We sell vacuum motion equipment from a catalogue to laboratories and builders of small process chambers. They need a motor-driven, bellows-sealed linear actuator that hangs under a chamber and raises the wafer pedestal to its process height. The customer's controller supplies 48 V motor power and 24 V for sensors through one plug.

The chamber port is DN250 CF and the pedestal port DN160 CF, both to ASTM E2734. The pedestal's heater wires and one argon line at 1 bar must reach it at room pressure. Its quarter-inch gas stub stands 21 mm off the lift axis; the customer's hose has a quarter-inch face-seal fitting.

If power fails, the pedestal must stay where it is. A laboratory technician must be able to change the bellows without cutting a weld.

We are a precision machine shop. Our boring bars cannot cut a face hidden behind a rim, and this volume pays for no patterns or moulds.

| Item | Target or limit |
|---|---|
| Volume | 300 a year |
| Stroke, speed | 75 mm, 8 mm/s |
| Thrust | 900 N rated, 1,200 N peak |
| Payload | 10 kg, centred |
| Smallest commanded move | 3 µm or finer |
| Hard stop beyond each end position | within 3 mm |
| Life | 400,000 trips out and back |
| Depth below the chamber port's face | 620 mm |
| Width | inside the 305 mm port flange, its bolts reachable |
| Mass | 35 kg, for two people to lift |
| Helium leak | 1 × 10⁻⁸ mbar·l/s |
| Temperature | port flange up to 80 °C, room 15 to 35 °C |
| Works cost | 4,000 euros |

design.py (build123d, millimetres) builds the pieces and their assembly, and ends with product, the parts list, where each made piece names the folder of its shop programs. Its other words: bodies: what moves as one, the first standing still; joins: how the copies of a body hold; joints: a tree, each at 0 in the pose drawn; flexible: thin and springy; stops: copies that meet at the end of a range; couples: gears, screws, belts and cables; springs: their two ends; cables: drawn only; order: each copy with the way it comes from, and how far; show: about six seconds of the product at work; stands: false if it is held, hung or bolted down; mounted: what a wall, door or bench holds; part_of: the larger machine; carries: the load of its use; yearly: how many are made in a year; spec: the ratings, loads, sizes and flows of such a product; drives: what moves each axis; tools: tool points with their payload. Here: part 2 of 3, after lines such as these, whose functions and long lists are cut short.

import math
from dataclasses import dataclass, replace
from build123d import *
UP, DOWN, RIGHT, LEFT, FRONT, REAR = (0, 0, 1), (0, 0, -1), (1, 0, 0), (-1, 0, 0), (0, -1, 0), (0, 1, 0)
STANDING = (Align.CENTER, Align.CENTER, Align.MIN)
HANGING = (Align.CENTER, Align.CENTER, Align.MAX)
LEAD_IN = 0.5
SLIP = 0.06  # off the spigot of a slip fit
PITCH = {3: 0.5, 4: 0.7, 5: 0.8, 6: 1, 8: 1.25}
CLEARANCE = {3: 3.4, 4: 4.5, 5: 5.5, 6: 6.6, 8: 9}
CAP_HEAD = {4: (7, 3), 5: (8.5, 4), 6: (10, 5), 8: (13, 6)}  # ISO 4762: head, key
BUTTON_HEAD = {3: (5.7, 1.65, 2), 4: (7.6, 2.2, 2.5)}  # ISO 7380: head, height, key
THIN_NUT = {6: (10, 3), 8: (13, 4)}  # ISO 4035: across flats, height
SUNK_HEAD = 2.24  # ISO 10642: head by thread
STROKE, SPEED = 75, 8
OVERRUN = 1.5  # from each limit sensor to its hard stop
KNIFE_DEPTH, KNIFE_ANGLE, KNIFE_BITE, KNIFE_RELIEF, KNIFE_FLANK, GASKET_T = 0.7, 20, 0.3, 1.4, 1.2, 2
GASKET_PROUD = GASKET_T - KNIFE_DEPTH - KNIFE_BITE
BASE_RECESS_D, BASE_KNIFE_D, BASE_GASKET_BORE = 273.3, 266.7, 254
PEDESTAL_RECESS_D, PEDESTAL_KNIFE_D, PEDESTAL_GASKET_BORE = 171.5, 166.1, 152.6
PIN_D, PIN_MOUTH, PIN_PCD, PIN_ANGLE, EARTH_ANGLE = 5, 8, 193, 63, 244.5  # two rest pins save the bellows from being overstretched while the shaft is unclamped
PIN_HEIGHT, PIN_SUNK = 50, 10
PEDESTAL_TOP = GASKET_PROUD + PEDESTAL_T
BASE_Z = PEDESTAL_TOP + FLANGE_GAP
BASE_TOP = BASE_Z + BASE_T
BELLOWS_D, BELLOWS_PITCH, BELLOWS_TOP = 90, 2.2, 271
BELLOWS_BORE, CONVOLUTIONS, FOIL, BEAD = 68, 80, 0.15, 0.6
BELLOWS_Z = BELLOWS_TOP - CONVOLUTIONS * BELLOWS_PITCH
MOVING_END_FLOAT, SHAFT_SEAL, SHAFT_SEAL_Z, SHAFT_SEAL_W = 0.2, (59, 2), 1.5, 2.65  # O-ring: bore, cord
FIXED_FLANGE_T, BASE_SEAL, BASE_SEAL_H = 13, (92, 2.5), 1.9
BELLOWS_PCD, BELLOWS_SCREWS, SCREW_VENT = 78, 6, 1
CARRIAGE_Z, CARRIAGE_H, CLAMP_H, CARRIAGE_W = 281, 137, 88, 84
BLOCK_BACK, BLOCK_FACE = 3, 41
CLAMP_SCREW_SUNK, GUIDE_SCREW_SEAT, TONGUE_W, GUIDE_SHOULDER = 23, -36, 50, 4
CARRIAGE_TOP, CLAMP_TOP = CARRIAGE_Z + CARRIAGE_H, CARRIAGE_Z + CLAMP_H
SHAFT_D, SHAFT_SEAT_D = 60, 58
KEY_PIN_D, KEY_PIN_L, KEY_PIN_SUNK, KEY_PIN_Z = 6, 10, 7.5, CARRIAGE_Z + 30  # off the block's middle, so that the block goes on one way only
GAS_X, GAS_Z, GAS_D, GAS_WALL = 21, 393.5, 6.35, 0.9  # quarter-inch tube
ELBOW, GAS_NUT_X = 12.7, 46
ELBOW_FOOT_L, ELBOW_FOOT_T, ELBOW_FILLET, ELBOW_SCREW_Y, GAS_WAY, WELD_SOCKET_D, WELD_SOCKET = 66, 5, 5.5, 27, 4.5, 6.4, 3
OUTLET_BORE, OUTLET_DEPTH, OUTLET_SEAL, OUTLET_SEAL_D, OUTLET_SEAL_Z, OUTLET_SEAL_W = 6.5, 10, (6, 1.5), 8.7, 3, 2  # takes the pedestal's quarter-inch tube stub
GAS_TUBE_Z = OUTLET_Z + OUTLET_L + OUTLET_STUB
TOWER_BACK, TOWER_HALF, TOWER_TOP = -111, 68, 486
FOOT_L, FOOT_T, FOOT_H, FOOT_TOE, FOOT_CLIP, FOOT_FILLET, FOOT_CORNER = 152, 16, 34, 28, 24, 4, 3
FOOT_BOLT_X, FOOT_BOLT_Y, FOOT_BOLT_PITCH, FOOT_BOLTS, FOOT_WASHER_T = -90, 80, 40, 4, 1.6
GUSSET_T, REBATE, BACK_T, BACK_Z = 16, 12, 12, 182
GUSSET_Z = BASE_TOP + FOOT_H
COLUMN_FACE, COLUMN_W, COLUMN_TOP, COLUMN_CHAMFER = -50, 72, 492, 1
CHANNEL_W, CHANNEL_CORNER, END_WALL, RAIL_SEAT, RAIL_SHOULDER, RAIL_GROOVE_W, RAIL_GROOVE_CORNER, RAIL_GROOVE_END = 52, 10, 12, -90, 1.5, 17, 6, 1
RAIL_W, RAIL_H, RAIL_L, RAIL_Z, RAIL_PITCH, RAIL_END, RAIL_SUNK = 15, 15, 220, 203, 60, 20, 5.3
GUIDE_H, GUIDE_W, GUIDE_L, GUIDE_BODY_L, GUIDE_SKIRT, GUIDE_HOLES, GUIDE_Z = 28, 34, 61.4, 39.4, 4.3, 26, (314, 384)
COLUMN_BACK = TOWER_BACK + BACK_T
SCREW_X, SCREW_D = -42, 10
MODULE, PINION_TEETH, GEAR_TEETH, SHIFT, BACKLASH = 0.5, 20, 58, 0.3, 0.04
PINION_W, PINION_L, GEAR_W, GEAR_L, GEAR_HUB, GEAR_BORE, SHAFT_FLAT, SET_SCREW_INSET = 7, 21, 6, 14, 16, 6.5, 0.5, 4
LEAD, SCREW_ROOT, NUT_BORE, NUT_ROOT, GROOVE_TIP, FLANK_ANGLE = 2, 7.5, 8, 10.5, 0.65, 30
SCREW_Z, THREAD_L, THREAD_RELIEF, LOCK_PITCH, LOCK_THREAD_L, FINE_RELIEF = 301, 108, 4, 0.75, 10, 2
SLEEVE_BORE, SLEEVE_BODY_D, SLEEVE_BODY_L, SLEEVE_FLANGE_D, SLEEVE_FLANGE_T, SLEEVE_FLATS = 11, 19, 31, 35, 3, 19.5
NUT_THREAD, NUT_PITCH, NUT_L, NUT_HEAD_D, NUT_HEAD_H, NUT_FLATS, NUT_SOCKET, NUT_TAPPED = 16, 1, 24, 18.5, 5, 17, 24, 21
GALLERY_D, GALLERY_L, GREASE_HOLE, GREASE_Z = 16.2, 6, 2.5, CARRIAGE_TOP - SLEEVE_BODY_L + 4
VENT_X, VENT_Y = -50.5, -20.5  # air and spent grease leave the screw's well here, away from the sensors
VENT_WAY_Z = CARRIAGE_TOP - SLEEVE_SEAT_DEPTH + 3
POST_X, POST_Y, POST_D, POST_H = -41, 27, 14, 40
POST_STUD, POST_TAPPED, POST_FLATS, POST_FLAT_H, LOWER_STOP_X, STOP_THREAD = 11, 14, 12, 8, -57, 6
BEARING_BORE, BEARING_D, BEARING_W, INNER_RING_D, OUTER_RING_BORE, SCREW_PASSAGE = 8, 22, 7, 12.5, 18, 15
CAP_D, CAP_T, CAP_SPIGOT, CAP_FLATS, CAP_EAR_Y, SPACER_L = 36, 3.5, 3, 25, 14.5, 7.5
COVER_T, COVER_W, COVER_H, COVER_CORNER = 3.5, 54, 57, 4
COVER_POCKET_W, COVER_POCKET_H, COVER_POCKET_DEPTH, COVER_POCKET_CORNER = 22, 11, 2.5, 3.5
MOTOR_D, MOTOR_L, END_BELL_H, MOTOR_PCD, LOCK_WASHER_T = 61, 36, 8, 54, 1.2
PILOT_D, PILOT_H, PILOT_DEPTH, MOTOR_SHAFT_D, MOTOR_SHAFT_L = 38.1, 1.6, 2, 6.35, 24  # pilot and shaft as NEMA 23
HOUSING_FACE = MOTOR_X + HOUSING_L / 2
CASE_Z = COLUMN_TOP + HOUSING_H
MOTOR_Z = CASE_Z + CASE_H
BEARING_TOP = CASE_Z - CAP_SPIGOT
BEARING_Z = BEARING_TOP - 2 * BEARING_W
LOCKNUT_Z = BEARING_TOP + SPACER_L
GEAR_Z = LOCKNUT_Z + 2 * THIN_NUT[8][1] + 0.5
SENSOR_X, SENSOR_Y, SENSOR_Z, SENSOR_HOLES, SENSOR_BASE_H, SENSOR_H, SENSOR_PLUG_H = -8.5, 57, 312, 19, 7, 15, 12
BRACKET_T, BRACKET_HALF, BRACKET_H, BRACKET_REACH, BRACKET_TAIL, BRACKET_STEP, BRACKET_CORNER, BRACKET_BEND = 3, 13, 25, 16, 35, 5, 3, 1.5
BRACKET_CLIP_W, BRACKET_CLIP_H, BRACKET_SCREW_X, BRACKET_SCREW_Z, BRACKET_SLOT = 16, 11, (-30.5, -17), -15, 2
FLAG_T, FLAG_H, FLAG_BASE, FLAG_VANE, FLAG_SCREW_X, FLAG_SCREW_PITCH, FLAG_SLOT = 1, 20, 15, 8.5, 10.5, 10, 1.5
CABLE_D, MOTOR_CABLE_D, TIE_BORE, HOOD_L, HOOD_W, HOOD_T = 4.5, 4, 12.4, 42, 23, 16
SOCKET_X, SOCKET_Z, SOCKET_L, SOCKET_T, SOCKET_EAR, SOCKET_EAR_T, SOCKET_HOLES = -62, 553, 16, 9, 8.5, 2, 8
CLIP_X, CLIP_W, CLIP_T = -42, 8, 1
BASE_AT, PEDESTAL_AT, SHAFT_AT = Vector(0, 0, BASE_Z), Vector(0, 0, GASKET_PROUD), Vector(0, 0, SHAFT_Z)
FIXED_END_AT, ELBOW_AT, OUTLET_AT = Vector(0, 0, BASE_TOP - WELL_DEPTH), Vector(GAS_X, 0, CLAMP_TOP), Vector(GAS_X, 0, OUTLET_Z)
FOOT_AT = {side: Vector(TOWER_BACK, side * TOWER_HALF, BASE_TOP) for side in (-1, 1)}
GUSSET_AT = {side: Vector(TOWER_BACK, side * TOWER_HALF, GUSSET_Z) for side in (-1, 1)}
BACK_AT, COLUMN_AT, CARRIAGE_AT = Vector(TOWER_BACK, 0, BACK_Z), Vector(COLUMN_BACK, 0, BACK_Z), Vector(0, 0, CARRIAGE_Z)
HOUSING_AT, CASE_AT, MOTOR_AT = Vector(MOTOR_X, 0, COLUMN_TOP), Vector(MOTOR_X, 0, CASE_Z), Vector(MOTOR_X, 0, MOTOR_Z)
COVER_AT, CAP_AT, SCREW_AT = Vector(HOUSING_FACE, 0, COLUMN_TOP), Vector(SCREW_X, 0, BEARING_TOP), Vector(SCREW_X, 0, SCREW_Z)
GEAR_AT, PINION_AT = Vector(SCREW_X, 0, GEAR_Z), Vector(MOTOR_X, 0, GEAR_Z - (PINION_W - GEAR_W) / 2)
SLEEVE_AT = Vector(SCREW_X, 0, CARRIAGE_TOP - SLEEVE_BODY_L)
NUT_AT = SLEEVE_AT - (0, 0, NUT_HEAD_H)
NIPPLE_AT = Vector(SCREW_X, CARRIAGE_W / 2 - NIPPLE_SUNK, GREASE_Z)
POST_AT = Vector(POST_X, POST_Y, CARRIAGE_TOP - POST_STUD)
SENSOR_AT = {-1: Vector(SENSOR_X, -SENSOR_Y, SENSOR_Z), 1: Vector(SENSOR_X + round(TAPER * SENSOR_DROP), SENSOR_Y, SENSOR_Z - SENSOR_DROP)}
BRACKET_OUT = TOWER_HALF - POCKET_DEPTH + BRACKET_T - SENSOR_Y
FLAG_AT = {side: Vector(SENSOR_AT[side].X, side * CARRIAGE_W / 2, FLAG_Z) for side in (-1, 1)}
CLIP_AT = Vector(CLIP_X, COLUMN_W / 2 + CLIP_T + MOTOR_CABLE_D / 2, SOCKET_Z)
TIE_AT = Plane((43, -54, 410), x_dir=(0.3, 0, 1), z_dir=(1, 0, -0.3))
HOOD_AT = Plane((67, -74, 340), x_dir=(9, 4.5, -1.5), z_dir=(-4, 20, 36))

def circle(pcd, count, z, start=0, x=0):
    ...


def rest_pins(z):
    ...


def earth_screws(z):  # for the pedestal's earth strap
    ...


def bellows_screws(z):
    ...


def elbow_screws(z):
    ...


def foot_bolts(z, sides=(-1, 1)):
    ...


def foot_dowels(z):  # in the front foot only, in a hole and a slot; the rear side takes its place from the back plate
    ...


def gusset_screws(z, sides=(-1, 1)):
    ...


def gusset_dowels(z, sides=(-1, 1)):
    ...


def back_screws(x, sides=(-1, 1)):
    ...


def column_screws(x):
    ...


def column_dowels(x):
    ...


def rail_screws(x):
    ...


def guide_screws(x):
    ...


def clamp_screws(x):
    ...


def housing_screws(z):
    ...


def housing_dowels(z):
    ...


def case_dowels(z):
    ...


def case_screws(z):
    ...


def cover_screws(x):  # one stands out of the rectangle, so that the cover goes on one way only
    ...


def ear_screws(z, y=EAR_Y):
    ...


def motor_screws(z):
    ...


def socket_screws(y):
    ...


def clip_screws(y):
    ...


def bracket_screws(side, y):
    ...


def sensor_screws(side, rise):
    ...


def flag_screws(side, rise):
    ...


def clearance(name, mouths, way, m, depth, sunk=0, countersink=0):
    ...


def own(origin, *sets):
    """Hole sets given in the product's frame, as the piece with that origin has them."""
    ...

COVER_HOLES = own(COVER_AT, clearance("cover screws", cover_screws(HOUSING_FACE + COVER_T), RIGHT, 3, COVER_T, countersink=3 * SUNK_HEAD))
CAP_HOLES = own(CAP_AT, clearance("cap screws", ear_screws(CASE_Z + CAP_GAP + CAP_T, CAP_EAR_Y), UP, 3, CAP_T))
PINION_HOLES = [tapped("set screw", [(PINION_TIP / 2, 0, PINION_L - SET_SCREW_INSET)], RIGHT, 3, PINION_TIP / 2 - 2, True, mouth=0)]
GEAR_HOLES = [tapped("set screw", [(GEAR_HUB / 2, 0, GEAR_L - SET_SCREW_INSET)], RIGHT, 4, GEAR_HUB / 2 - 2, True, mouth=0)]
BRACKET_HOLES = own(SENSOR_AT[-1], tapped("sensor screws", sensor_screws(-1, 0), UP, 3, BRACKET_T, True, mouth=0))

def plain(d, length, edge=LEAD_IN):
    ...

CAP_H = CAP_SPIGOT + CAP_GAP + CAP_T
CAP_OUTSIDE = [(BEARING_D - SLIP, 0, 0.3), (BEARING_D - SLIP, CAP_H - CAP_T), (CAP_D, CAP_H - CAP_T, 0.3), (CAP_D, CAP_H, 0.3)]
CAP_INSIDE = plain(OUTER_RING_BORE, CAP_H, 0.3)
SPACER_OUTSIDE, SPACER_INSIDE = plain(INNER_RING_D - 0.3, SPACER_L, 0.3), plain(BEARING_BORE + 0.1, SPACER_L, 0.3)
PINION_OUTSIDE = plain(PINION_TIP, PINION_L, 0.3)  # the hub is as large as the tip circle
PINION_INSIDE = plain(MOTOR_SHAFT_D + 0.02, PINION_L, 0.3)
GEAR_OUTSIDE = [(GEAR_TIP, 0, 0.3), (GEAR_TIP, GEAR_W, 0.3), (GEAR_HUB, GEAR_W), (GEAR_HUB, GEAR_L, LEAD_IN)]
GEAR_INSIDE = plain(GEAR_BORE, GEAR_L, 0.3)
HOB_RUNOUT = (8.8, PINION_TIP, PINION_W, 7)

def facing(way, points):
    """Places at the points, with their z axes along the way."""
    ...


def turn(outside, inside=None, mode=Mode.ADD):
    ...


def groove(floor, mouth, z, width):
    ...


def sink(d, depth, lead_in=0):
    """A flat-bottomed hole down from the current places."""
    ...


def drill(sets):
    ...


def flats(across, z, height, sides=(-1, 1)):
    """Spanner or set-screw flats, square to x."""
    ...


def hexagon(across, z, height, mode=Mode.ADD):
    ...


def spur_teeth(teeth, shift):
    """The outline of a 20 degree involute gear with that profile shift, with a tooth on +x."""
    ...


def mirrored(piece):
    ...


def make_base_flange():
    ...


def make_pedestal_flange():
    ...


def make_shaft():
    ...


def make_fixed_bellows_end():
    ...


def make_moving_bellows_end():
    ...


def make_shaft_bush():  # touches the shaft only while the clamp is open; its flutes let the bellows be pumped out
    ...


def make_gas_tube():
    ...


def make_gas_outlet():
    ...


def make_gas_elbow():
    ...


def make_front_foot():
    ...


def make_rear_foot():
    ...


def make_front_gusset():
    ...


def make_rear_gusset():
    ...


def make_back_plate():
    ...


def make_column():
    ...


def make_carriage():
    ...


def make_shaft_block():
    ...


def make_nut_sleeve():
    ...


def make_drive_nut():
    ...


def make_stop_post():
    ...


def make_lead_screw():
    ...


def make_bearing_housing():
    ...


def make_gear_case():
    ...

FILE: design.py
def make_housing_cover():
    with BuildPart() as part:
        with BuildSketch(Plane.YZ):
            RectangleRounded(COVER_W, COVER_H, COVER_CORNER, align=(Align.CENTER, Align.MIN))
        extrude(amount=COVER_T)
        chamfer(part.edges().group_by(Axis.X)[-1], LEAD_IN)
        with BuildSketch(Plane.YZ):  # the gear's rim runs in this pocket
            with Locations((0, GEAR_Z + GEAR_W / 2 - COLUMN_TOP)):
                RectangleRounded(COVER_POCKET_W, COVER_POCKET_H, COVER_POCKET_CORNER)
        extrude(amount=COVER_POCKET_DEPTH, mode=Mode.SUBTRACT)
        drill(COVER_HOLES)
    return part.part


def make_bearing_cap():
    with BuildPart() as part:
        turn(CAP_OUTSIDE, CAP_INSIDE)
        flats(CAP_FLATS, 0, CAP_H)
        drill(CAP_HOLES)
    return part.part


def make_bearing_spacer():
    with BuildPart() as part:
        turn(SPACER_OUTSIDE, SPACER_INSIDE)
    return part.part


def spur_gear(teeth, shift, width, outside, inside, holes, runout=None):
    with BuildPart() as part:
        turn(outside, inside)
        if runout:
            groove(*runout)
        with BuildSketch():
            Circle(MODULE * teeth)
            add(spur_teeth(teeth, shift), mode=Mode.SUBTRACT)
        extrude(amount=width, mode=Mode.SUBTRACT)
        drill(holes)
    return part.part


def make_pinion():
    return spur_gear(PINION_TEETH, SHIFT, PINION_W, PINION_OUTSIDE, PINION_INSIDE, PINION_HOLES, HOB_RUNOUT)


def make_gear():
    return spur_gear(GEAR_TEETH, -SHIFT, GEAR_W, GEAR_OUTSIDE, GEAR_INSIDE, GEAR_HOLES)


# Sheet metal
def make_front_bracket():
    outer, inner, tip = -BRACKET_OUT, BRACKET_T - BRACKET_OUT, BRACKET_REACH - BRACKET_OUT
    with BuildPart() as part:
        with BuildSketch(Plane.XZ.offset(BRACKET_OUT)) as plate:
            Polygon((-BRACKET_TAIL, -BRACKET_H), (BRACKET_HALF - BRACKET_CLIP_W, -BRACKET_H), (BRACKET_HALF, BRACKET_CLIP_H - BRACKET_H),
                    (BRACKET_HALF, -BRACKET_STEP), (-BRACKET_TAIL, -BRACKET_STEP), align=None)
            fillet(plate.vertices().group_by(Axis.X)[0], BRACKET_CORNER)
            with Locations(*[(x, BRACKET_SCREW_Z) for x in BRACKET_SCREW_X]):
                SlotCenterToCenter(BRACKET_SLOT, CLEARANCE[4], rotation=90, mode=Mode.SUBTRACT)
        extrude(amount=BRACKET_T, dir=REAR)
        with BuildSketch(Plane.YZ) as shelf:
            Polygon((outer, -BRACKET_STEP), (inner, -BRACKET_STEP), (inner, -BRACKET_T), (tip, -BRACKET_T), (tip, 0), (outer, 0), align=None)
            fillet(shelf.vertices().sort_by_distance((inner, -BRACKET_T))[0], BRACKET_BEND)
            fillet(shelf.vertices().sort_by_distance((outer, 0))[0], BRACKET_BEND + BRACKET_T)
        extrude(amount=BRACKET_HALF, both=True)
        drill(BRACKET_HOLES)
    return part.part


def make_rear_bracket():
    return mirrored(make_front_bracket())


def make_flag():
    half = FLAG_T / 2
    with BuildPart() as part:
        with BuildSketch() as section:
            Polygon((half - FLAG_BASE, 0), (half - FLAG_BASE, -FLAG_T), (-half, -FLAG_T), (-half, -FLAG_VANE), (half, -FLAG_VANE), (half, 0), align=None)
            fillet(section.vertices().sort_by_distance((-half, -FLAG_T))[0], FLAG_T)
            fillet(section.vertices().sort_by_distance((half, 0))[0], 2 * FLAG_T)
        extrude(amount=FLAG_H / 2, both=True)
        with BuildSketch(Plane.XZ):
            with Locations((-FLAG_SCREW_X, 0)), GridLocations(0, FLAG_SCREW_PITCH, 1, 2):
                SlotCenterToCenter(FLAG_SLOT, CLEARANCE[3], rotation=90)
        extrude(amount=FLAG_T, mode=Mode.SUBTRACT)
    return part.part


# Bought units
def make_bellows():
    """An edge-welded core: each pair of diaphragms meets in a bead at the bore, and the pairs in beads at the rim."""
    length, outside, inside = CONVOLUTIONS * BELLOWS_PITCH, [], []
    for k in range(CONVOLUTIONS):
        low, middle, high = (BELLOWS_PITCH * (k + part) for part in (0, 0.5, 1))
        outside += [(BELLOWS_D, low + BEAD / 2), (BELLOWS_BORE + 2 * BEAD, middle), (BELLOWS_D, high - BEAD / 2)]
        inside += [(BELLOWS_D - 2 * BEAD, low), (BELLOWS_BORE, middle - FOIL), (BELLOWS_BORE, middle + FOIL)]
    with BuildPart() as part:
        turn([(BELLOWS_D, 0), *outside, (BELLOWS_D, length)], [*inside, (BELLOWS_D - 2 * BEAD, length)])
    return part.part


def make_gasket(knife_d, recess_d, bore):  # as seated, with the knife edge's bite
    slope, back = math.tan(math.radians(KNIFE_ANGLE)), KNIFE_DEPTH + KNIFE_BITE
    with BuildPart() as part:
        turn([(recess_d, -GASKET_PROUD), (recess_d, back), (knife_d + 2 * KNIFE_BITE / slope, back), (knife_d, KNIFE_DEPTH), (knife_d, back)],
             [(bore, -GASKET_PROUD), (bore, back)])
    return part.part


def make_ring(d, bore, height, edge=0):
    with BuildPart() as part:
        Cylinder(d / 2, height, align=STANDING)
        Hole(bore / 2)
        if edge:
            chamfer(part.edges().filter_by(GeomType.CIRCLE), edge)
    return part.part


def make_o_ring(bore, cord):
    with BuildPart() as part:
        Torus((bore + cord) / 2, cord / 2)
    return part.part


def rail_section(play=0):
    """The rail across its length, with a waist for the lower ball rows."""
    half = RAIL_W / 2 + play
    side = [(0, half), (5, half), (7, half - 2), (9, half - 2), (11, half), (RAIL_H - 1.5, half), (RAIL_H + play, half - 1.5)]
    with BuildSketch() as sketch:
        Polygon(*[(x, -y) for x, y in side], *reversed(side), align=None)
    return sketch.sketch


def make_rail():
    with BuildPart() as part:
        extrude(rail_section(), RAIL_L)
        drill(own(Vector(RAIL_SEAT, 0, RAIL_Z), clearance("rail screws", rail_screws(RAIL_SEAT + RAIL_H), RIGHT, 4, RAIL_H, sunk=RAIL_SUNK)))
    return part.part


GUIDE_THREADS = [(GUIDE_H, y * GUIDE_HOLES / 2, z * GUIDE_HOLES / 2) for y in (-1, 1) for z in (-1, 1)]
GUIDE_THREAD_DEPTH = 5


def make_guide_block():
    with BuildPart() as part:
        with Locations((GUIDE_SKIRT, 0, 0)):
            Box(GUIDE_H - GUIDE_SKIRT, GUIDE_W, GUIDE_BODY_L, align=(Align.MIN, Align.CENTER, Align.CENTER))
            Box(GUIDE_H - GUIDE_SKIRT - 1, GUIDE_W - 1, GUIDE_L, align=(Align.MIN, Align.CENTER, Align.CENTER))  # end caps and wipers
        extrude(rail_section(0.03), GUIDE_L, both=True, mode=Mode.SUBTRACT)
        with Locations(*facing(RIGHT, GUIDE_THREADS)):
            sink(4, GUIDE_THREAD_DEPTH)
    return part.part


def make_motor_end_bell():
    with BuildPart() as part:
        turn([(PILOT_D - SLIP, -PILOT_H, 0.3), (PILOT_D - SLIP, 0), (MOTOR_D, 0), (MOTOR_D, END_BELL_H)], [(MOTOR_SHAFT_D + SLIP, -PILOT_H), (MOTOR_SHAFT_D + SLIP, END_BELL_H)])
        with PolarLocations(MOTOR_PCD / 2, 4, 45):
            Hole(CLEARANCE[4] / 2)
    return part.part


ROTOR_D, ROTOR_L = 30, 20


def make_motor_stator():
    with BuildPart() as part:
        turn([(MOTOR_D, END_BELL_H), (MOTOR_D, MOTOR_L, LEAD_IN)])
        with Locations((0, 0, END_BELL_H)):
            Cylinder(ROTOR_D / 2 + 0.1, ROTOR_L + 0.2, align=STANDING, mode=Mode.SUBTRACT)
        with PolarLocations(MOTOR_PCD / 2, 4, 45):
            Hole(CLEARANCE[4] / 2)
    return part.part


def make_motor_rotor():
    low = END_BELL_H + 0.1
    with BuildPart() as part:
        turn([(MOTOR_SHAFT_D, -MOTOR_SHAFT_L, LEAD_IN), (MOTOR_SHAFT_D, low), (ROTOR_D, low), (ROTOR_D, low + ROTOR_L)])
        flats(MOTOR_SHAFT_D - 2 * SHAFT_FLAT, -MOTOR_SHAFT_L, 20, sides=[1])
    return part.part


def terminal_tab(mode):
    """The sensor's four-pole terminal tab, with its polarising rib."""
    Box(10, 1.6, 6, align=STANDING, mode=mode)
    with Locations((3, 1, 0)):
        Box(1.5, 1, 6, align=STANDING, mode=mode)


def make_sensor():
    with BuildPart() as part:
        Box(26, 6.4, SENSOR_BASE_H, align=STANDING)
        Box(13.4, 6.4, SENSOR_H, align=STANDING)
        with Locations((0, 7.4, 0)):  # the fork, with its 5 mm slot
            Box(13.4, 8.4, SENSOR_BASE_H, align=STANDING)
            Box(5, 8.4, SENSOR_BASE_H, align=STANDING, mode=Mode.SUBTRACT)
        with Locations((0, 0, SENSOR_H)):
            terminal_tab(Mode.ADD)
        with Locations((0, 0, SENSOR_BASE_H / 2)), GridLocations(SENSOR_HOLES, 0, 2, 1):  # mounting holes both ways
            Hole(1.6)
            Cylinder(1.75, 6.4, rotation=(90, 0, 0), mode=Mode.SUBTRACT)
    return part.part


def make_sensor_plug():
    with BuildPart() as part:
        Box(13, 5, SENSOR_PLUG_H, align=STANDING)
        chamfer(part.edges().group_by(Axis.Z)[-1], LEAD_IN)
        terminal_tab(Mode.SUBTRACT)
    return part.part


def plug_nose(mode):
    """The keyed nose of the four-pole motor plug."""
    with BuildSketch(Plane.YZ.offset(-SOCKET_L / 2)) as sketch:
        with Locations((SOCKET_T / 2, 0)):
            Rectangle(SOCKET_T - 2, SOCKET_T - 2)
        chamfer(sketch.vertices().sort_by_distance((0, SOCKET_T))[0], 2)
    extrude(sketch.sketch, SOCKET_L / 2, mode=mode)


def make_motor_socket():
    with BuildPart() as part:
        Box(SOCKET_L, SOCKET_T, SOCKET_T, align=(Align.CENTER, Align.MIN, Align.CENTER))
        Box(SOCKET_L, SOCKET_EAR_T, SOCKET_EAR + 4, align=(Align.CENTER, Align.MIN, Align.MAX))
        plug_nose(Mode.SUBTRACT)
        drill(own(Vector(SOCKET_X, COLUMN_W / 2, SOCKET_Z), clearance("socket screws", socket_screws(COLUMN_W / 2), FRONT, 3, SOCKET_EAR_T)))
    return part.part


def make_motor_plug():
    with BuildPart() as part:
        with Locations((-SOCKET_L / 2, SOCKET_T / 2, 0)):
            Box(SOCKET_L / 2, SOCKET_T - 1, SOCKET_T - 1, align=(Align.MAX, Align.CENTER, Align.CENTER))
        plug_nose(Mode.ADD)
    return part.part


DSUB_W, DSUB_T, DSUB_HOLES = 30.8, 12.5, 25  # DE-9 to IEC 60807-3


def make_plug_hood():
    with BuildPart() as part:
        Box(HOOD_W, HOOD_T, HOOD_L, align=STANDING)
        fillet(part.edges().filter_by(Axis.Z), 1.5)
        chamfer(part.edges().group_by(Axis.Z)[-1], 0.8)
        Box(DSUB_W, DSUB_T, 5, align=STANDING)  # ears for the locking screws
        with GridLocations(DSUB_HOLES, 0, 2, 1):
            Cylinder(1.55, 5, align=STANDING, mode=Mode.SUBTRACT)
        Box(HOOD_W - 4, HOOD_T - 5, HOOD_L - 12, align=STANDING, mode=Mode.SUBTRACT)
        Hole(5)  # the cable clamp
        with BuildSketch(Plane.XY.offset(HOOD_L - 9)):  # seam of the clamp
            Rectangle(HOOD_W, HOOD_T)
            RectangleRounded(HOOD_W - 1, HOOD_T - 1, 1, mode=Mode.SUBTRACT)
        extrude(amount=0.6, mode=Mode.SUBTRACT)
        with BuildSketch(Plane.XZ.offset(HOOD_T / 2), Plane.XZ.offset(1.2 - HOOD_T / 2)):  # latch windows and screw wells
            with Locations((0, HOOD_L - 4.5)):
                Rectangle(8, 2)
                with GridLocations(15, 0, 2, 1):
                    Rectangle(2.5, 4.5)
            with Locations((0, HOOD_L - 13)), GridLocations(15, 0, 2, 1):
                Circle(2)
        extrude(amount=-1.2, mode=Mode.SUBTRACT)
    return part.part


def make_dsub_plug():
    with BuildPart() as part:
        with BuildSketch():
            RectangleRounded(DSUB_W, DSUB_T, 1)
            with GridLocations(DSUB_HOLES, 0, 2, 1):
                Circle(1.55, mode=Mode.SUBTRACT)
        extrude(amount=-1)
        with BuildSketch(Plane.XY.offset(-1)) as shell:
            Trapezoid(18.5, 9.2, 80)
            fillet(shell.vertices(), 2.5)
            offset(amount=-0.5, mode=Mode.SUBTRACT)
        extrude(amount=-6)
        for y, poles in ((-1.42, 5), (1.42, 4)):
            with Locations((0, y, -1)), GridLocations(2.77, 0, poles, 1):
                Cylinder(0.5, 5, align=HANGING)
    return part.part


def make_cable_clip():  # takes the harness's weight off the motor's plug
    loop = MOTOR_CABLE_D / 2 + CLIP_T
    with BuildPart() as part:
        with BuildSketch(Plane.YZ):
            Circle(loop)
            with Locations((-loop, 0)):
                Rectangle(2 * CLIP_T, SOCKET_EAR + CLIP_W / 2, align=(Align.MIN, Align.MAX))
            Circle(MOTOR_CABLE_D / 2, mode=Mode.SUBTRACT)
        extrude(amount=CLIP_W / 2, both=True)
        drill(own(CLIP_AT, clearance("clip screw", clip_screws(COLUMN_W / 2), FRONT, 3, 2 * CLIP_T)))
    return part.part


def make_cable_tie():
    with BuildPart() as part:
        Cylinder(TIE_BORE / 2 + 1.2, 4.6)
        with Locations((TIE_BORE / 2 + 4, 0, 0)):
            Box(7, 6, 7.5)
        chamfer(part.edges().group_by(Axis.X)[-1], 1.5)
        Hole(TIE_BORE / 2)
    return part.part


GAS_NUT_L, GLAND_BACK = 18, GAS_X + ELBOW / 2 - WELD_SOCKET - GAS_NUT_X  # quarter-inch face-seal (VCR) fitting, thread 9/16-18


def make_gas_gland():
    bore = GAS_D - 2 * GAS_WALL
    with BuildPart() as part:
        turn([(GAS_D, GLAND_BACK), (GAS_D, -4.5), (8.8, -4.5, LEAD_IN), (8.8, GAS_NUT_L), (12, GAS_NUT_L), (12, GAS_NUT_L + 3, LEAD_IN)], [(bore, GLAND_BACK), (bore, GAS_NUT_L + 3)])
    return part.part


def make_gas_nut():
    with BuildPart() as part:
        turn([(18.2, 0, 1), (18.2, 7, 1), (12, 7), (12, 9), (14.3, 9, 0.8), (14.3, GAS_NUT_L, 0.8)], [(8.8, 0), (8.8, GAS_NUT_L)])
        hexagon(15.9, 0, GAS_NUT_L, Mode.INTERSECT)
    return part.part


FITTING_THREAD = 5.5


def make_grease_nipple():  # cone head to DIN 71412
    with BuildPart() as part:
        turn([(5, -FITTING_THREAD, LEAD_IN), (5, 0), (6, 0), (6, 3), (4.5, 4), (4.5, 5), (6.5, 6), (6.5, 10, 1.8)], [(1.5, -FITTING_THREAD), (1.5, 10)])
        hexagon(7, 0, 3)
    return part.part


def make_vent_plug():
    with BuildPart() as part:
        turn([(5, -FITTING_THREAD, LEAD_IN), (5, 0), (6.5, 0), (6.5, 15)], [(2, -FITTING_THREAD), (2, 15)])
        fillet(part.edges().group_by(Axis.Z)[-1].sort_by(SortBy.RADIUS)[-1], 2)
        hexagon(7, 0, 4)
    return part.part


# Standard parts
def make_cap_screw(m, length):
    head, key = CAP_HEAD[m]
    with BuildPart() as part:
        turn([(m, -length, m / 10), (m, 0), (head, 0), (head, m, m / 10)])
        hexagon(key, m, -0.55 * m, Mode.SUBTRACT)
    return part.part


def make_vented_screw(m, length):  # bored through, so that no air stays trapped under it
    with BuildPart() as part:
        add(make_cap_screw(m, length))
        Hole(SCREW_VENT / 2)
    return part.part


def make_button_screw(m, length):
    head, high, key = BUTTON_HEAD[m]
    with BuildPart() as part:
        with BuildSketch(Plane.XZ):
            with BuildLine():
                Polyline((0.22 * head, high), (0, high), (0, -length), (0.4 * m, -length), (m / 2, 0.1 * m - length), (m / 2, 0), (head / 2, 0), (head / 2, 0.15 * high))
                RadiusArc((head / 2, 0.15 * high), (0.22 * head, high), -0.6 * head)
            make_face()
        revolve(axis=Axis.Z)
        hexagon(key, high, -0.6 * high, Mode.SUBTRACT)
    return part.part


def make_sunk_screw(m, length):
    with BuildPart() as part:
        turn([(m, -length, m / 10), (m, (1 - SUNK_HEAD) * m / 2), (SUNK_HEAD * m, 0)])
        hexagon(BUTTON_HEAD[m][2], 0, -0.45 * m, Mode.SUBTRACT)
    return part.part


def make_set_screw(m, length):
    with BuildPart() as part:
        turn([(m, -length, m / 8), (m, 0, m / 10)])
        hexagon(m / 2, 0, -m / 2, Mode.SUBTRACT)
    return part.part


def make_thin_nut(m):
    across, high = THIN_NUT[m]
    with BuildPart() as part:
        turn(plain(1.15 * across, high, across / 16), [(m, 0), (m, high)])
        hexagon(across, 0, high, Mode.INTERSECT)
    return part.part


def make_dowel(d, length):
    with BuildPart() as part:
        turn(plain(d, length, d / 10))
    return part.part


if __name__ == "__main__":
    rest_pin, flag, guide_block, sensor, sensor_plug = make_dowel(PIN_D, PIN_SUNK + PIN_HEIGHT), make_flag(), make_guide_block(), make_sensor(), make_sensor_plug()
    inner_ring, outer_ring = make_ring(INNER_RING_D, BEARING_BORE, BEARING_W, 0.3), make_ring(BEARING_D, INNER_RING_D + 0.1, BEARING_W, 0.3)
    foot_bolt, foot_washer, gusset_screw, frame_screw = make_cap_screw(8, 30), make_ring(16, 8.4, FOOT_WASHER_T), make_cap_screw(6, 40), make_cap_screw(5, 16)
    rail_screw, guide_screw, clamp_screw = make_cap_screw(4, 16), make_cap_screw(4, 30), make_cap_screw(5, 30)
    housing_screw, case_screw, motor_screw, cap_screw = make_cap_screw(4, 35), make_cap_screw(4, 40), make_cap_screw(4, 45), make_button_screw(3, 12)
    sleeve_screw, bracket_screw, sensor_screw, flag_screw = make_button_screw(4, 12), make_button_screw(4, 10), make_button_screw(3, 10), make_button_screw(3, 6)
    cover_screw, bellows_screw, lock_washer = make_sunk_screw(3, 10), make_vented_screw(4, 12), make_ring(7, 4.1, LOCK_WASHER_T)
    large_dowel, small_dowel = make_dowel(6, 16), make_dowel(4, 12)
    stop_nut, locknut = make_thin_nut(STOP_THREAD), make_thin_nut(8)
    half_turn = {-1: Rot(0, 0, 0), 1: Rot(0, 0, 180)}
    gas_port = Location((GAS_NUT_X, 0, GAS_Z), (0, 90, 0))
    motor_socket = Location((SOCKET_X, COLUMN_W / 2, SOCKET_Z))

    assembly = Compound(children=[
        Location(BASE_AT) * make_base_flange(),  # Base flange-1
        Location(BASE_AT) * make_gasket(BASE_KNIFE_D, BASE_RECESS_D, BASE_GASKET_BORE),  # Base gasket-1
        Location(FIXED_END_AT) * make_fixed_bellows_end(),  # Fixed bellows end-1

        Location((0, 0, BELLOWS_Z)) * make_bellows(),  # Bellows-1
        Location((0, 0, BELLOWS_TOP)) * make_moving_bellows_end(),  # Moving bellows end-1
        Location(FIXED_END_AT) * make_shaft_bush(),  # Shaft bush-1
        Location(FIXED_END_AT + (0, 0, BASE_SEAL_H / 2)) * make_o_ring(*BASE_SEAL),  # Base O-ring-1
        Location((0, 0, BELLOWS_TOP + SHAFT_SEAL_Z + SHAFT_SEAL_W / 2)) * make_o_ring(*SHAFT_SEAL),  # Shaft O-ring-1
        *[place * bellows_screw for place in facing(DOWN, bellows_screws(BASE_Z + KNIFE_RELIEF))],  # Bellows screw
        Location(PEDESTAL_AT) * make_pedestal_flange(),  # Pedestal flange-1
        Location(PEDESTAL_AT) * make_gasket(PEDESTAL_KNIFE_D, PEDESTAL_RECESS_D, PEDESTAL_GASKET_BORE),  # Pedestal gasket-1
        Location(SHAFT_AT) * make_shaft(),  # Shaft-1
        *[place * rest_pin for place in facing(UP, rest_pins(PEDESTAL_TOP - PIN_SUNK))],  # Rest pin
        *[place * flag_screw for place in facing(UP, earth_screws(PEDESTAL_TOP))],  # Earth screw
        Location((GAS_X, 0, GAS_TUBE_Z)) * make_gas_tube(),  # Gas tube-1
        Location(OUTLET_AT) * make_gas_outlet(),  # Gas outlet-1
        Location(OUTLET_AT + (0, 0, OUTLET_SEAL_Z + OUTLET_SEAL_W / 2)) * make_o_ring(*OUTLET_SEAL),  # Outlet O-ring-1
        Location(ELBOW_AT) * make_gas_elbow(),  # Gas elbow-1
        *[place * sleeve_screw for place in facing(UP, elbow_screws(CLAMP_TOP + ELBOW_FOOT_T))],  # Elbow screw
        gas_port * make_gas_gland(),  # Gas gland-1
        gas_port * make_gas_nut(),  # Gas nut-1
        Location(FOOT_AT[-1]) * make_front_foot(),  # Front foot-1
        Location(FOOT_AT[1]) * make_rear_foot(),  # Rear foot-1
        Location(GUSSET_AT[-1]) * make_front_gusset(),  # Front gusset-1
        Location(GUSSET_AT[1]) * make_rear_gusset(),  # Rear gusset-1
        Location(BACK_AT) * make_back_plate(),  # Back plate-1
        Location(COLUMN_AT) * make_column(),  # Column-1
        *[place * large_dowel for place in facing(UP, foot_dowels(BASE_TOP - 8))],  # Foot dowel
        *[place * foot_washer for place in facing(UP, foot_bolts(BASE_TOP + FOOT_T))],  # Foot washer
        *[place * foot_bolt for place in facing(UP, foot_bolts(BASE_TOP + FOOT_T + FOOT_WASHER_T))],  # Foot bolt
        *[place * large_dowel for place in facing(UP, gusset_dowels(GUSSET_Z - 8))],  # Gusset dowel
        *[place * gusset_screw for place in facing(DOWN, gusset_screws(BASE_TOP + 7))],  # Gusset screw
        *[place * frame_screw for place in facing(LEFT, back_screws(TOWER_BACK + BACK_T / 2))],  # Back screw
        *[place * small_dowel for place in facing(RIGHT, column_dowels(COLUMN_BACK - 6))],  # Column dowel
        *[place * frame_screw for place in facing(LEFT, column_screws(TOWER_BACK + BACK_T / 2))],  # Column screw
        Location((RAIL_SEAT, 0, RAIL_Z)) * make_rail(),  # Rail-1
        *[place * rail_screw for place in facing(RIGHT, rail_screws(RAIL_SEAT + RAIL_H - RAIL_SUNK))],  # Rail screw
        *[Location((RAIL_SEAT, 0, z)) * guide_block for z in GUIDE_Z],  # Guide block
        Location(CARRIAGE_AT) * make_carriage(),  # Carriage-1
        *[place * guide_screw for place in facing(RIGHT, guide_screws(GUIDE_SCREW_SEAT))],  # Guide screw
        Location(CARRIAGE_AT) * make_shaft_block(),  # Shaft block-1
        Location((SHAFT_SEAT_D / 2 + KEY_PIN_SUNK, 0, KEY_PIN_Z), (0, -90, 0)) * make_dowel(KEY_PIN_D, KEY_PIN_L),  # Key pin-1
        *[place * clamp_screw for place in facing(RIGHT, clamp_screws(BLOCK_FACE - CLAMP_SCREW_SUNK))],  # Clamp screw
        Location(SLEEVE_AT) * make_nut_sleeve(),  # Nut sleeve-1
        Location(NUT_AT) * make_drive_nut(),  # Drive nut-1
        *[place * sleeve_screw for place in facing(UP, ear_screws(CARRIAGE_TOP + SLEEVE_FLANGE_T))],  # Sleeve screw
        Location(NUT_AT + (-NUT_FLATS / 2 - 10, 0, NUT_HEAD_H / 2), (0, -90, 0)) * make_set_screw(4, 10),  # Nut set screw-1
        Location(NIPPLE_AT, (-90, 0, 0)) * make_grease_nipple(),  # Grease nipple-1
        Location((VENT_X, VENT_Y, CARRIAGE_TOP)) * make_vent_plug(),  # Vent plug-1
        Location((VENT_X, -TONGUE_W / 2, VENT_WAY_Z), (90, 0, 0)) * make_set_screw(3, 3),  # Vent way screw-1
        Location(POST_AT) * make_stop_post(),  # Stop post-1
        Location((POST_X, POST_Y, COLUMN_TOP - OVERRUN - STOP_THREAD)) * make_cap_screw(STOP_THREAD, 35),  # Upper stop screw-1
        Location((POST_X, POST_Y, CARRIAGE_TOP + POST_H)) * stop_nut,  # Stop nut-1
        Location((LOWER_STOP_X, 0, CARRIAGE_Z - STROKE - OVERRUN - 30), (180, 0, 0)) * make_set_screw(STOP_THREAD, 30),  # Lower stop screw-1
        Location((LOWER_STOP_X, 0, BACK_Z), (180, 0, 0)) * stop_nut,  # Stop nut-2
        Location(HOUSING_AT) * make_bearing_housing(),  # Bearing housing-1
        *[place * small_dowel for place in facing(UP, housing_dowels(COLUMN_TOP - 6))],  # Housing dowel
        *[place * housing_screw for place in facing(UP, housing_screws(CASE_Z - 5))],  # Housing screw
        Location(SCREW_AT) * make_lead_screw(),  # Lead screw-1
        *[Location((SCREW_X, 0, BEARING_Z + k * BEARING_W)) * inner_ring for k in range(2)],  # Bearing inner ring
        *[Location((SCREW_X, 0, BEARING_Z + k * BEARING_W)) * outer_ring for k in range(2)],  # Bearing outer ring
        Location(CAP_AT) * make_bearing_cap(),  # Bearing cap-1
        *[place * cap_screw for place in facing(UP, ear_screws(BEARING_TOP + CAP_H, CAP_EAR_Y))],  # Cap screw
        Location(CAP_AT) * make_bearing_spacer(),  # Bearing spacer-1
        *[Location((SCREW_X, 0, LOCKNUT_Z + k * THIN_NUT[8][1])) * locknut for k in range(2)],  # Locknut
        Location(GEAR_AT) * make_gear(),  # Gear-1
        Location(GEAR_AT + (GEAR_BORE / 2 - SHAFT_FLAT + 5, 0, GEAR_L - SET_SCREW_INSET), (0, 90, 0)) * make_set_screw(4, 5),  # Gear set screw-1
        Location(CASE_AT) * make_gear_case(),  # Gear case-1
        *[place * small_dowel for place in facing(UP, case_dowels(CASE_Z - 6))],  # Case dowel
        *[place * case_screw for place in facing(UP, case_screws(MOTOR_Z - 5))],  # Case screw
        Location(COVER_AT) * make_housing_cover(),  # Housing cover-1
        *[place * cover_screw for place in facing(RIGHT, cover_screws(HOUSING_FACE + COVER_T))],  # Cover screw
        Location(MOTOR_AT) * make_motor_end_bell(),  # Motor end bell-1
        Location(MOTOR_AT) * make_motor_stator(),  # Motor stator-1
        Location(MOTOR_AT, 180 / PINION_TEETH) * make_motor_rotor(),  # Motor rotor-1
        Location(PINION_AT, 180 / PINION_TEETH) * make_pinion(),  # Pinion-1
        Location(PINION_AT, 180 / PINION_TEETH) * Location((MOTOR_SHAFT_D / 2 - SHAFT_FLAT + 3, 0, PINION_L - SET_SCREW_INSET), (0, 90, 0)) * make_set_screw(3, 3),  # Pinion set screw-1
        *[place * lock_washer for place in facing(UP, motor_screws(MOTOR_Z + MOTOR_L))],  # Motor washer
        *[place * motor_screw for place in facing(UP, motor_screws(MOTOR_Z + MOTOR_L + LOCK_WASHER_T))],  # Motor screw
        *[Location(FLAG_AT[side]) * half_turn[side] * flag for side in (-1, 1)],  # Flag
        *[place * flag_screw for side in (-1, 1) for place in facing((0, side, 0), flag_screws(side, FLAG_T))],  # Flag screw
        Location(SENSOR_AT[-1]) * make_front_bracket(),  # Front bracket-1
        Location(SENSOR_AT[1]) * make_rear_bracket(),  # Rear bracket-1
        *[place * bracket_screw for side in (-1, 1) for place in facing((0, side, 0), bracket_screws(side, SENSOR_Y + BRACKET_OUT))],  # Bracket screw
        *[Location(SENSOR_AT[side]) * half_turn[side] * sensor for side in (-1, 1)],  # Limit sensor
        *[place * sensor_screw for side in (-1, 1) for place in facing(UP, sensor_screws(side, SENSOR_BASE_H))],  # Sensor screw
        *[Location(SENSOR_AT[side] + (0, 0, SENSOR_H)) * half_turn[side] * sensor_plug for side in (-1, 1)],  # Sensor plug
        motor_socket * make_motor_socket(),  # Motor socket-1
        motor_socket * make_motor_plug(),  # Motor plug-1
        *[place * sensor_screw for place in facing(REAR, socket_screws(COLUMN_W / 2 + SOCKET_EAR_T))],  # Socket screw
        Location(CLIP_AT) * make_cable_clip(),  # Cable clip-1
        *[place * sensor_screw for place in facing(REAR, clip_screws(COLUMN_W / 2 + 2 * CLIP_T))],  # Clip screw
        TIE_AT.location * make_cable_tie(),  # Cable tie-1
        HOOD_AT.location * make_plug_hood(),  # Plug hood-1
        HOOD_AT.location * make_dsub_plug(),  # D-sub plug-1
    ])


def copies(name, count, first=1):
    return [f"{name}-{k}" for k in range(first, first + count)]


def made(name, material, finish, *threads):
    return {name: {"folder": name.lower().replace(" ", "_"), "material": material, "finish": finish, **({"threads": list(threads)} if threads else {})}}


def o_ring(name, size):
    return {name: {"bought": "ORING {:g}x{:g}".format(*size), "material": "rubber FKM", "finish": "black rubber"}}


def thread(male, d, pitch, start, length, way=UP):
    return {"male": male, "d": d, "pitch": pitch, "from": tuple(start), "to": tuple(Vector(start) + Vector(way) * length)}


def put(names, way=None, travel=0, **more):
    return {"put": [names] if isinstance(names, str) else names, **({"from": way, "travel": travel} if way else {}), **more}


def group(name, way, travel, *steps, **more):
    return {"group": name, "steps": list(steps)}, put("@" + name, way, travel, **more)


def cable(d, finish, start, points, end):
    """A cable on the frame that leaves along start, runs smoothly through the points, or along those that are axes, and arrives along end."""
    spots = [point.position if isinstance(point, Axis) else Vector(point) for point in points]
    ways = [Vector(start), *((b - a).normalized() + (c - b).normalized() for a, b, c in zip(spots, spots[1:], spots[2:])), Vector(end)]
    ways = [point.direction if isinstance(point, Axis) else way for point, way in zip(points, ways)]
    return {"d": d, "finish": finish, "through": [["frame", tuple(spot), tuple(way.normalized())] for spot, way in zip(spots, ways)]}


def through_tie(strand):
    """The axis along which one of the five strands passes the tie."""
    return Axis(TIE_AT.from_local_coords(circle(TIE_BORE - CABLE_D - 0.1, 5, 0)[strand]), TIE_AT.z_dir)


def into_hood(strand):
    return [HOOD_AT.from_local_coords(circle(5.3, 3, z)[strand]) for z in (HOOD_L + 2, 0)]


def sensor_cores(side):
    """The three cores between a sensor's plug and its cable's jacket."""
    plug = SENSOR_AT[side] + (0, 0, SENSOR_H + SENSOR_PLUG_H)
    return [cable(1.5, colour + " plastic", UP, [plug + (3.8 * k, 0, 0), JACKET_AT[side] + (1.4 * k, 0, 0)], UP) for k, colour in ((-1, "red"), (0, "black"), (1, "black"))]


JACKET_AT = {side: SENSOR_AT[side] + (0, 0, SENSOR_H + SENSOR_PLUG_H + 15) for side in (-1, 1)}
SOCKET_Y = COLUMN_W / 2 + SOCKET_T / 2
MOTOR_LEAD = [(-70, -12, MOTOR_Z + MOTOR_L), (-70, -11, 608), (-69, 4, 621), (-68, 28, 610), (-81, 41, 590), (-93, 42, 568), (SOCKET_X - SOCKET_L, SOCKET_Y, SOCKET_Z)]
MOTOR_RUN = [(SOCKET_X + SOCKET_L / 2, SOCKET_Y, SOCKET_Z), *[Axis(CLIP_AT + (end * CLIP_W / 2, 0, 0), RIGHT) for end in (-1, 1)], (-27, 36, 550), (-19, 23, 539),
             (-9, 8, 522), (7, -10, 486), (19, -30, 449), (29, -45, 425), through_tie(1), (61, -44, 400), (72, -36, 383), (77, -36, 360),
             (68, -42, 339), (53, -47, 333), (40, -48, 342), (27, -48, 364), (19, -48, 384), (23, -50, 402), through_tie(2), *into_hood(0)]
FRONT_RUN = [JACKET_AT[-1], (-9, -58, 376), (-3, -57, 393), (11, -57, 407), (25, -57, 412), through_tie(4), (60, -53, 404), (74, -46, 390), (84, -42, 371), (86, -42, 353), (76, -44, 334),
             (58, -50, 327), (42, -53, 332), (28, -54, 342), (16, -55, 360), (14, -55, 381), (21, -56, 401), through_tie(3), *into_hood(2)]
REAR_RUN = [JACKET_AT[1], (24, 57, 305), (36, 54, 330), (52, 44, 330), (68, 24, 323), (77, 0, 318), (72, -34, 318), (62, -56, 327), (51, -61, 341), (38, -63, 365), (31, -68, 389), (24, -66, 408), through_tie(0), *into_hood(1)]

ALUMINIUM, STEEL_304, STEEL_316, STEEL_303 = "aluminium 6061-T6", "stainless steel 304", "stainless steel 316", "stainless steel 303"
SHEET_STEEL = "steel DC01"
GEAR_STEEL = "alloy steel 42CrMo4"  # cut as sold, hardened and tempered to about 30 HRC; the teeth run in grease
BRIGHT, MATT, DARK, JACKET = "stainless steel", "aluminium", "#45423a anodised aluminium", "#8e8e93 plastic"
MOTOR = "two-phase stepper motor, round 61 x 36, 1.8 deg, 48 V 2.8 A, 0.6 N m"
GUIDE = "profile rail linear guide, size 15, 220 long, with two self-lubricating blocks 34 x 28"
# C 3.2 kN and C0 1.3 kN each: 3 million strokes out and back at 600 N, and a static safety of 2.3 with the motor stalled
BEARING = "angular contact ball bearing 708 AC, 8 x 22 x 7, matched pair"
BELLOWS = "edge-welded metal bellows core, AM350, 90 x 68, 80 convolutions, free length 165, 1 million strokes between 90 and 185 long"
DSUB = "D-sub plug DE-9, 5 A a pole, with hood"
FACE_SEAL = "face-seal (VCR) weld gland 1/4 inch with male nut"
MOTOR_CONNECTOR = "four-pole keyed plug and socket, 3 mm pitch, 5 A"
FASTENERS = {
    "Foot bolt": "ISO4762 M8x30", "Foot washer": "ISO7089 M8", "Foot dowel": "ISO2338 6x16", "Gusset screw": "ISO4762 M6x40", "Gusset dowel": "ISO2338 6x16",
    "Back screw": "ISO4762 M5x16", "Column screw": "ISO4762 M5x16", "Column dowel": "ISO2338 4x12", "Rail screw": "ISO4762 M4x16", "Guide screw": "ISO4762 M4x30",
    "Clamp screw": "ISO4762 M5x30", "Key pin": "ISO2338 6x10", "Sleeve screw": "ISO7380 M4x12", "Nut set screw": "ISO4026 M4x10", "Vent way screw": "ISO4026 M3x3",
    "Upper stop screw": "ISO4762 M6x35", "Lower stop screw": "ISO4026 M6x30", "Stop nut": "ISO4035 M6", "Earth screw": "ISO7380 M3x6", "Locknut": "ISO4035 M8x0.75",
    "Housing screw": "ISO4762 M4x35", "Housing dowel": "ISO2338 4x12", "Cap screw": "ISO7380 M3x12", "Case screw": "ISO4762 M4x40", "Case dowel": "ISO2338 4x12",
    "Cover screw": "ISO10642 M3x10", "Gear set screw": "ISO4026 M4x5", "Pinion set screw": "ISO4026 M3x3", "Motor screw": "ISO4762 M4x45",
    "Bellows screw": "ISO4762 M4x12", "Elbow screw": "ISO7380 M4x12",
    "Flag screw": "ISO7380 M3x6", "Bracket screw": "ISO7380 M4x10", "Sensor screw": "ISO7380 M3x10", "Socket screw": "ISO7380 M3x10", "Clip screw": "ISO7380 M3x10"}

product = {
    "name": "Vacuum bellows linear actuator",
    "yearly": 300,
    "part_of": "vacuum process chamber",
    "stands": False,
    "mounted": ["Base flange-1", "Base gasket-1"],  # bolted under the chamber, motor down, with the gasket clamped between the two
    "pieces": {
        **made("Base flange", STEEL_304, BRIGHT),
        **made("Pedestal flange", STEEL_304, BRIGHT),
        **made("Shaft", STEEL_316, BRIGHT),
        **made("Fixed bellows end", STEEL_316, BRIGHT),
        **made("Moving bellows end", STEEL_316, BRIGHT),
        **made("Shaft bush", "PTFE", "white plastic"),  # PEEK in a hot chamber
        **made("Gas tube", STEEL_316, BRIGHT),
        **made("Gas elbow", STEEL_316, BRIGHT),
        **made("Gas outlet", STEEL_316, BRIGHT),
        **made("Front foot", ALUMINIUM, MATT),
        **made("Rear foot", ALUMINIUM, MATT),
        **made("Front gusset", ALUMINIUM, MATT),
        **made("Rear gusset", ALUMINIUM, MATT),
        **made("Back plate", ALUMINIUM, MATT),
        **made("Column", ALUMINIUM, DARK, thread(False, STOP_THREAD, PITCH[STOP_THREAD], (LOWER_STOP_X - COLUMN_BACK, 0, 0), END_WALL)),
        **made("Carriage", ALUMINIUM, DARK, thread(False, 6, PITCH[6], (POST_X, POST_Y, CARRIAGE_H), POST_STUD + 2, DOWN)),
        **made("Shaft block", ALUMINIUM, DARK),
        **made("Nut sleeve", STEEL_303, BRIGHT, thread(False, NUT_THREAD, NUT_PITCH, (0, 0, GALLERY_L), NUT_TAPPED - GALLERY_L)),
        **made("Drive nut", "phosphor bronze", "bronze", thread(True, NUT_THREAD, NUT_PITCH, (0, 0, NUT_L), NUT_L - NUT_HEAD_H - GALLERY_L, DOWN)),
        **made("Stop post", STEEL_303, BRIGHT, thread(True, 6, PITCH[6], (0, 0, 0), POST_STUD - FINE_RELIEF), thread(False, STOP_THREAD, PITCH[STOP_THREAD], (0, 0, POST_STUD + POST_H), POST_TAPPED, DOWN)),
        **made("Lead screw", "steel C45", "brass"),  # yellow passivated zinc
        **made("Bearing housing", ALUMINIUM, DARK),
        **made("Gear case", ALUMINIUM, DARK),
        **made("Housing cover", ALUMINIUM, DARK),
        **made("Bearing cap", STEEL_303, BRIGHT),
        **made("Bearing spacer", STEEL_303, BRIGHT),
        **made("Pinion", GEAR_STEEL, "blackened steel"),
        **made("Gear", GEAR_STEEL, "blackened steel"),
        **made("Front bracket", SHEET_STEEL, "blackened steel"),
        **made("Rear bracket", SHEET_STEEL, "blackened steel"),
        **made("Flag", STEEL_304, BRIGHT),
        "Bellows": {"bought": BELLOWS, "material": STEEL_316, "finish": BRIGHT, "grams": 520, "flexible": True},
        "Base gasket": {"bought": "copper gasket DN250 CF", "material": "copper", "finish": "copper", "grams": 140},
        "Pedestal gasket": {"bought": "copper gasket DN160 CF", "material": "copper", "finish": "copper", "grams": 85},
        **o_ring("Base O-ring", BASE_SEAL),
        **o_ring("Shaft O-ring", SHAFT_SEAL),
        **o_ring("Outlet O-ring", OUTLET_SEAL),
        "Rest pin": {"bought": "hardened stainless dowel pin ISO 8734 C1, 5 m6 x 60", "material": "stainless steel 420", "finish": BRIGHT, "grams": 9},
        "Gas gland": {"bought": FACE_SEAL, "material": STEEL_316, "finish": BRIGHT, "grams": 10},
        "Gas nut": {"bought": FACE_SEAL, "material": STEEL_316, "finish": BRIGHT, "grams": 15},
        "Rail": {"bought": GUIDE, "material": "bearing steel 100Cr6", "finish": "steel", "grams": 320},
        "Guide block": {"bought": GUIDE, "material": "bearing steel 100Cr6", "finish": "steel", "grams": 180,
                        "threads": [thread(False, 4, PITCH[4], mouth, GUIDE_THREAD_DEPTH, LEFT) for mouth in GUIDE_THREADS]},
        "Grease nipple": {"bought": "grease nipple M5", "material": "brass C360", "finish": "brass", "grams": 3, "threads": [thread(True, 5, PITCH[5], (0, 0, 0), FITTING_THREAD, DOWN)]},
        "Vent plug": {"bought": "vent plug M5", "material": "brass C360", "finish": "brass", "grams": 4, "threads": [thread(True, 5, PITCH[5], (0, 0, 0), FITTING_THREAD, DOWN)]},
        "Bearing inner ring": {"bought": BEARING, "material": "bearing steel 100Cr6", "finish": "steel", "grams": 4},
        "Bearing outer ring": {"bought": BEARING, "material": "bearing steel 100Cr6", "finish": "steel", "grams": 8},
        "Motor end bell": {"bought": MOTOR, "material": "aluminium A380", "finish": MATT, "grams": 65},
        "Motor stator": {"bought": MOTOR, "material": "steel", "finish": "black paint", "grams": 380},
        "Motor rotor": {"bought": MOTOR, "material": "steel", "finish": "steel", "grams": 115},
        "Motor washer": {"bought": "spring lock washer DIN 7980, size 4", "material": STEEL_304, "finish": BRIGHT, "grams": 0.2},
        "Limit sensor": {"bought": "slotted photo sensor EE-SX671, 24 V 35 mA", "material": "PBT-GF30", "finish": "black plastic", "grams": 3},
        "Sensor plug": {"bought": "keyed sensor plug EE-1009", "material": "PA6", "finish": "black plastic", "grams": 1},
        "Motor socket": {"bought": MOTOR_CONNECTOR, "material": "PA6", "finish": "black plastic", "grams": 2},
        "Motor plug": {"bought": MOTOR_CONNECTOR, "material": "PA6", "finish": "black plastic", "grams": 1},
        "Cable clip": {"bought": "P-clip for a 4 mm cable", "material": "PA6", "finish": "black plastic", "grams": 0.5},
        "Cable tie": {"bought": "cable tie 4.6 wide", "material": "PA6", "finish": "black plastic", "grams": 1},
        "Plug hood": {"bought": DSUB, "material": "ABS", "finish": "#bcc4c8 plastic", "grams": 12},
        "D-sub plug": {"bought": DSUB, "material": "steel", "finish": "brass", "grams": 4},
        **{name: {"bought": standard, "finish": BRIGHT} for name, standard in FASTENERS.items()},
    },
    "bodies": {
        "frame": ["Base flange-1"],
        "carriage": ["Carriage-1", "Shaft block-1", "Key pin-1", *copies("Clamp screw", 4), *copies("Guide block", 2), *copies("Guide screw", 8),
                     "Nut sleeve-1", "Drive nut-1", *copies("Sleeve screw", 2), "Nut set screw-1", "Grease nipple-1", "Vent plug-1", "Vent way screw-1",
                     "Stop post-1", "Upper stop screw-1", "Stop nut-1", *copies("Flag", 2), *copies("Flag screw", 4),
                     "Shaft-1", "Moving bellows end-1", "Shaft O-ring-1", "Pedestal flange-1", "Pedestal gasket-1", *copies("Rest pin", 2), "Earth screw-1",
                     "Gas tube-1", "Gas outlet-1", "Outlet O-ring-1", "Gas elbow-1", *copies("Elbow screw", 2), "Gas gland-1", "Gas nut-1"],
        "screw": ["Lead screw-1", *copies("Bearing inner ring", 2), "Bearing spacer-1", *copies("Locknut", 2), "Gear-1", "Gear set screw-1"],
        "rotor": ["Motor rotor-1", "Pinion-1", "Pinion set screw-1"],
    },
    # Thread locker holds the drive nut, the locknuts, the stop post, and the screws of gears, nut, sleeve and cap; the foot bolts take anti-seize paste; the bellows screws are silver-plated.
    "joins": [
        # TIG welds under argon; orbital at the gas outlet, micro-plasma at the bellows' lips
        ["Bellows-1", "Fixed bellows end-1", "weld"], ["Shaft-1", "Pedestal flange-1", "weld"],
        ["Gas outlet-1", "Gas tube-1", "weld"], ["Gas elbow-1", "Gas tube-1", "weld"], ["Gas gland-1", "Gas elbow-1", "weld"],
        ["Pedestal gasket-1", "Pedestal flange-1", "press"],  # laid in loose, then clamped and spread by the bolts of the host's pedestal
        ["Shaft-1", "Shaft block-1", "clamp"], ["Key pin-1", "Shaft block-1", "press"],
        *[[pin, "Pedestal flange-1", "press"] for pin in copies("Rest pin", 2)],
        *[[dowel, "Base flange-1", "press"] for dowel in copies("Foot dowel", 2)],
        *[[dowel, "Front foot-1", "press"] for dowel in copies("Gusset dowel", 2)],
        *[[dowel, "Rear foot-1", "press"] for dowel in copies("Gusset dowel", 2, 3)],
        *[[dowel, "Back plate-1", "press"] for dowel in copies("Column dowel", 2)],
        *[[dowel, "Column-1", "press"] for dowel in copies("Housing dowel", 2)],
        *[[dowel, "Bearing housing-1", "press"] for dowel in copies("Case dowel", 2)],
        ["Sensor plug-1", "Limit sensor-1", "press"], ["Sensor plug-2", "Limit sensor-2", "press"],  # held by their spring contacts, and pulled off by hand
    ],
    "joints": [
        {"name": "lift", "type": "slide", "on": "frame", "moves": "carriage", "at": [RAIL_SEAT + RAIL_H / 2, 0, sum(GUIDE_Z) / 2], "axis": UP, "range": [-STROKE - OVERRUN, OVERRUN]},
        {"name": "screw", "type": "hinge", "on": "frame", "moves": "screw", "at": [SCREW_X, 0, BEARING_Z + BEARING_W], "axis": UP},
        {"name": "motor", "type": "hinge", "on": "frame", "moves": "rotor", "at": MOTOR_AT, "axis": UP},
    ],
    "couples": [
        {"follows": "screw", "drive": "lift", "ratio": -360 / LEAD, "between": ["Lead screw-1", "Drive nut-1"]},
        {"follows": "motor", "drive": "screw", "ratio": -GEAR_TEETH / PINION_TEETH, "between": ["Pinion-1", "Gear-1"]},
    ],
    "stops": [
        {"joint": "lift", "at": OVERRUN, "between": ["Upper stop screw-1", "Bearing housing-1"]},
        {"joint": "lift", "at": -STROKE - OVERRUN, "between": ["Carriage-1", "Lower stop screw-1"]},
    ],
    # the bellows is a seal, and is welded to the moving end as well as to the fixed one
    "springs": [{"copy": "Bellows-1", "from": ["frame", [0, 0, BELLOWS_Z]], "to": ["carriage", [0, 0, BELLOWS_TOP]]}],
    # Gears of 2.9:1 at 95% and a 2 mm lead at 34% give 2940 N for each N m; the screw locks itself.
    # The motor pulls out at 0.38 N m at its full 700 rpm and 0.42 N m at a crawl: 900 N takes 0.31, and 1200 N takes 0.41.
    # Hanging under the chamber, the lift draws back against 430 N at most, or 0.15 N m; the host checks its step count at the home sensor on each return.
    "drives": [{"joint": "lift", "by": ["Motor stator-1", "Motor rotor-1"], "rated": 900, "peak": 1200, "speed": SPEED, "brake": False}],
    "tools": [{"on": "Pedestal flange-1", "at": PEDESTAL_AT, "payload_kg": 10}],
    "carries": [{"on": ["Pedestal flange-1"], "newtons": 600}],  # a 10 kg pedestal, and one bar on the bellows' 49 cm2
    # Supply, all fused in the host and led through the DE-9 plug (5 A a pole); the host's stop button cuts the drive's supply, and the screw holds the load:
    #   motor rail   48 V, 2.8 A a phase from the host's chopper drive; poles 1 to 4, motor cable 4 x 0.34 mm2, four-pole plug, motor lead
    #   sensor rail  24 V, 70 mA; poles 6 and 7, to both sensors by their cables, 3 x 0.25 mm2; each plug bridges L to +
    #   front sensor home and drawn-back limit, conducts while lit; pole 8 to a host input, front sensor cable
    #   rear sensor  extended limit, conducts while lit; pole 9 to a host input, rear sensor cable
    #   screens      pole 5
    # The harness is coiled as shipped; the host leads it away clear of its own gas hose, which moves with the carriage.
    "cables": [
        cable(3.5, "black plastic", UP, MOTOR_LEAD, RIGHT),
        cable(MOTOR_CABLE_D, JACKET, RIGHT, MOTOR_RUN, -HOOD_AT.z_dir),
        cable(CABLE_D, JACKET, UP, FRONT_RUN, -HOOD_AT.z_dir),
        cable(CABLE_D, JACKET, UP, REAR_RUN, -HOOD_AT.z_dir),
        *sensor_cores(-1), *sensor_cores(1),
    ],
    "order": [
        put("Base flange-1"),
        *group("bellows", UP, 40, put("Fixed bellows end-1"), put("Bellows-1", UP, 20), put("Moving bellows end-1", UP, 20),
               put("Shaft O-ring-1", UP, 20), put("Shaft bush-1", DOWN, 20), put("Base O-ring-1", DOWN, 10)),
        put(copies("Bellows screw", BELLOWS_SCREWS), DOWN, 20),

        *group("stem", DOWN, 330, put("Pedestal flange-1"), put("Shaft-1", UP, 20), put(copies("Rest pin", 2), UP, 20), put("Earth screw-1", UP, 20)),
        put(copies("Foot dowel", 2), UP, 20),
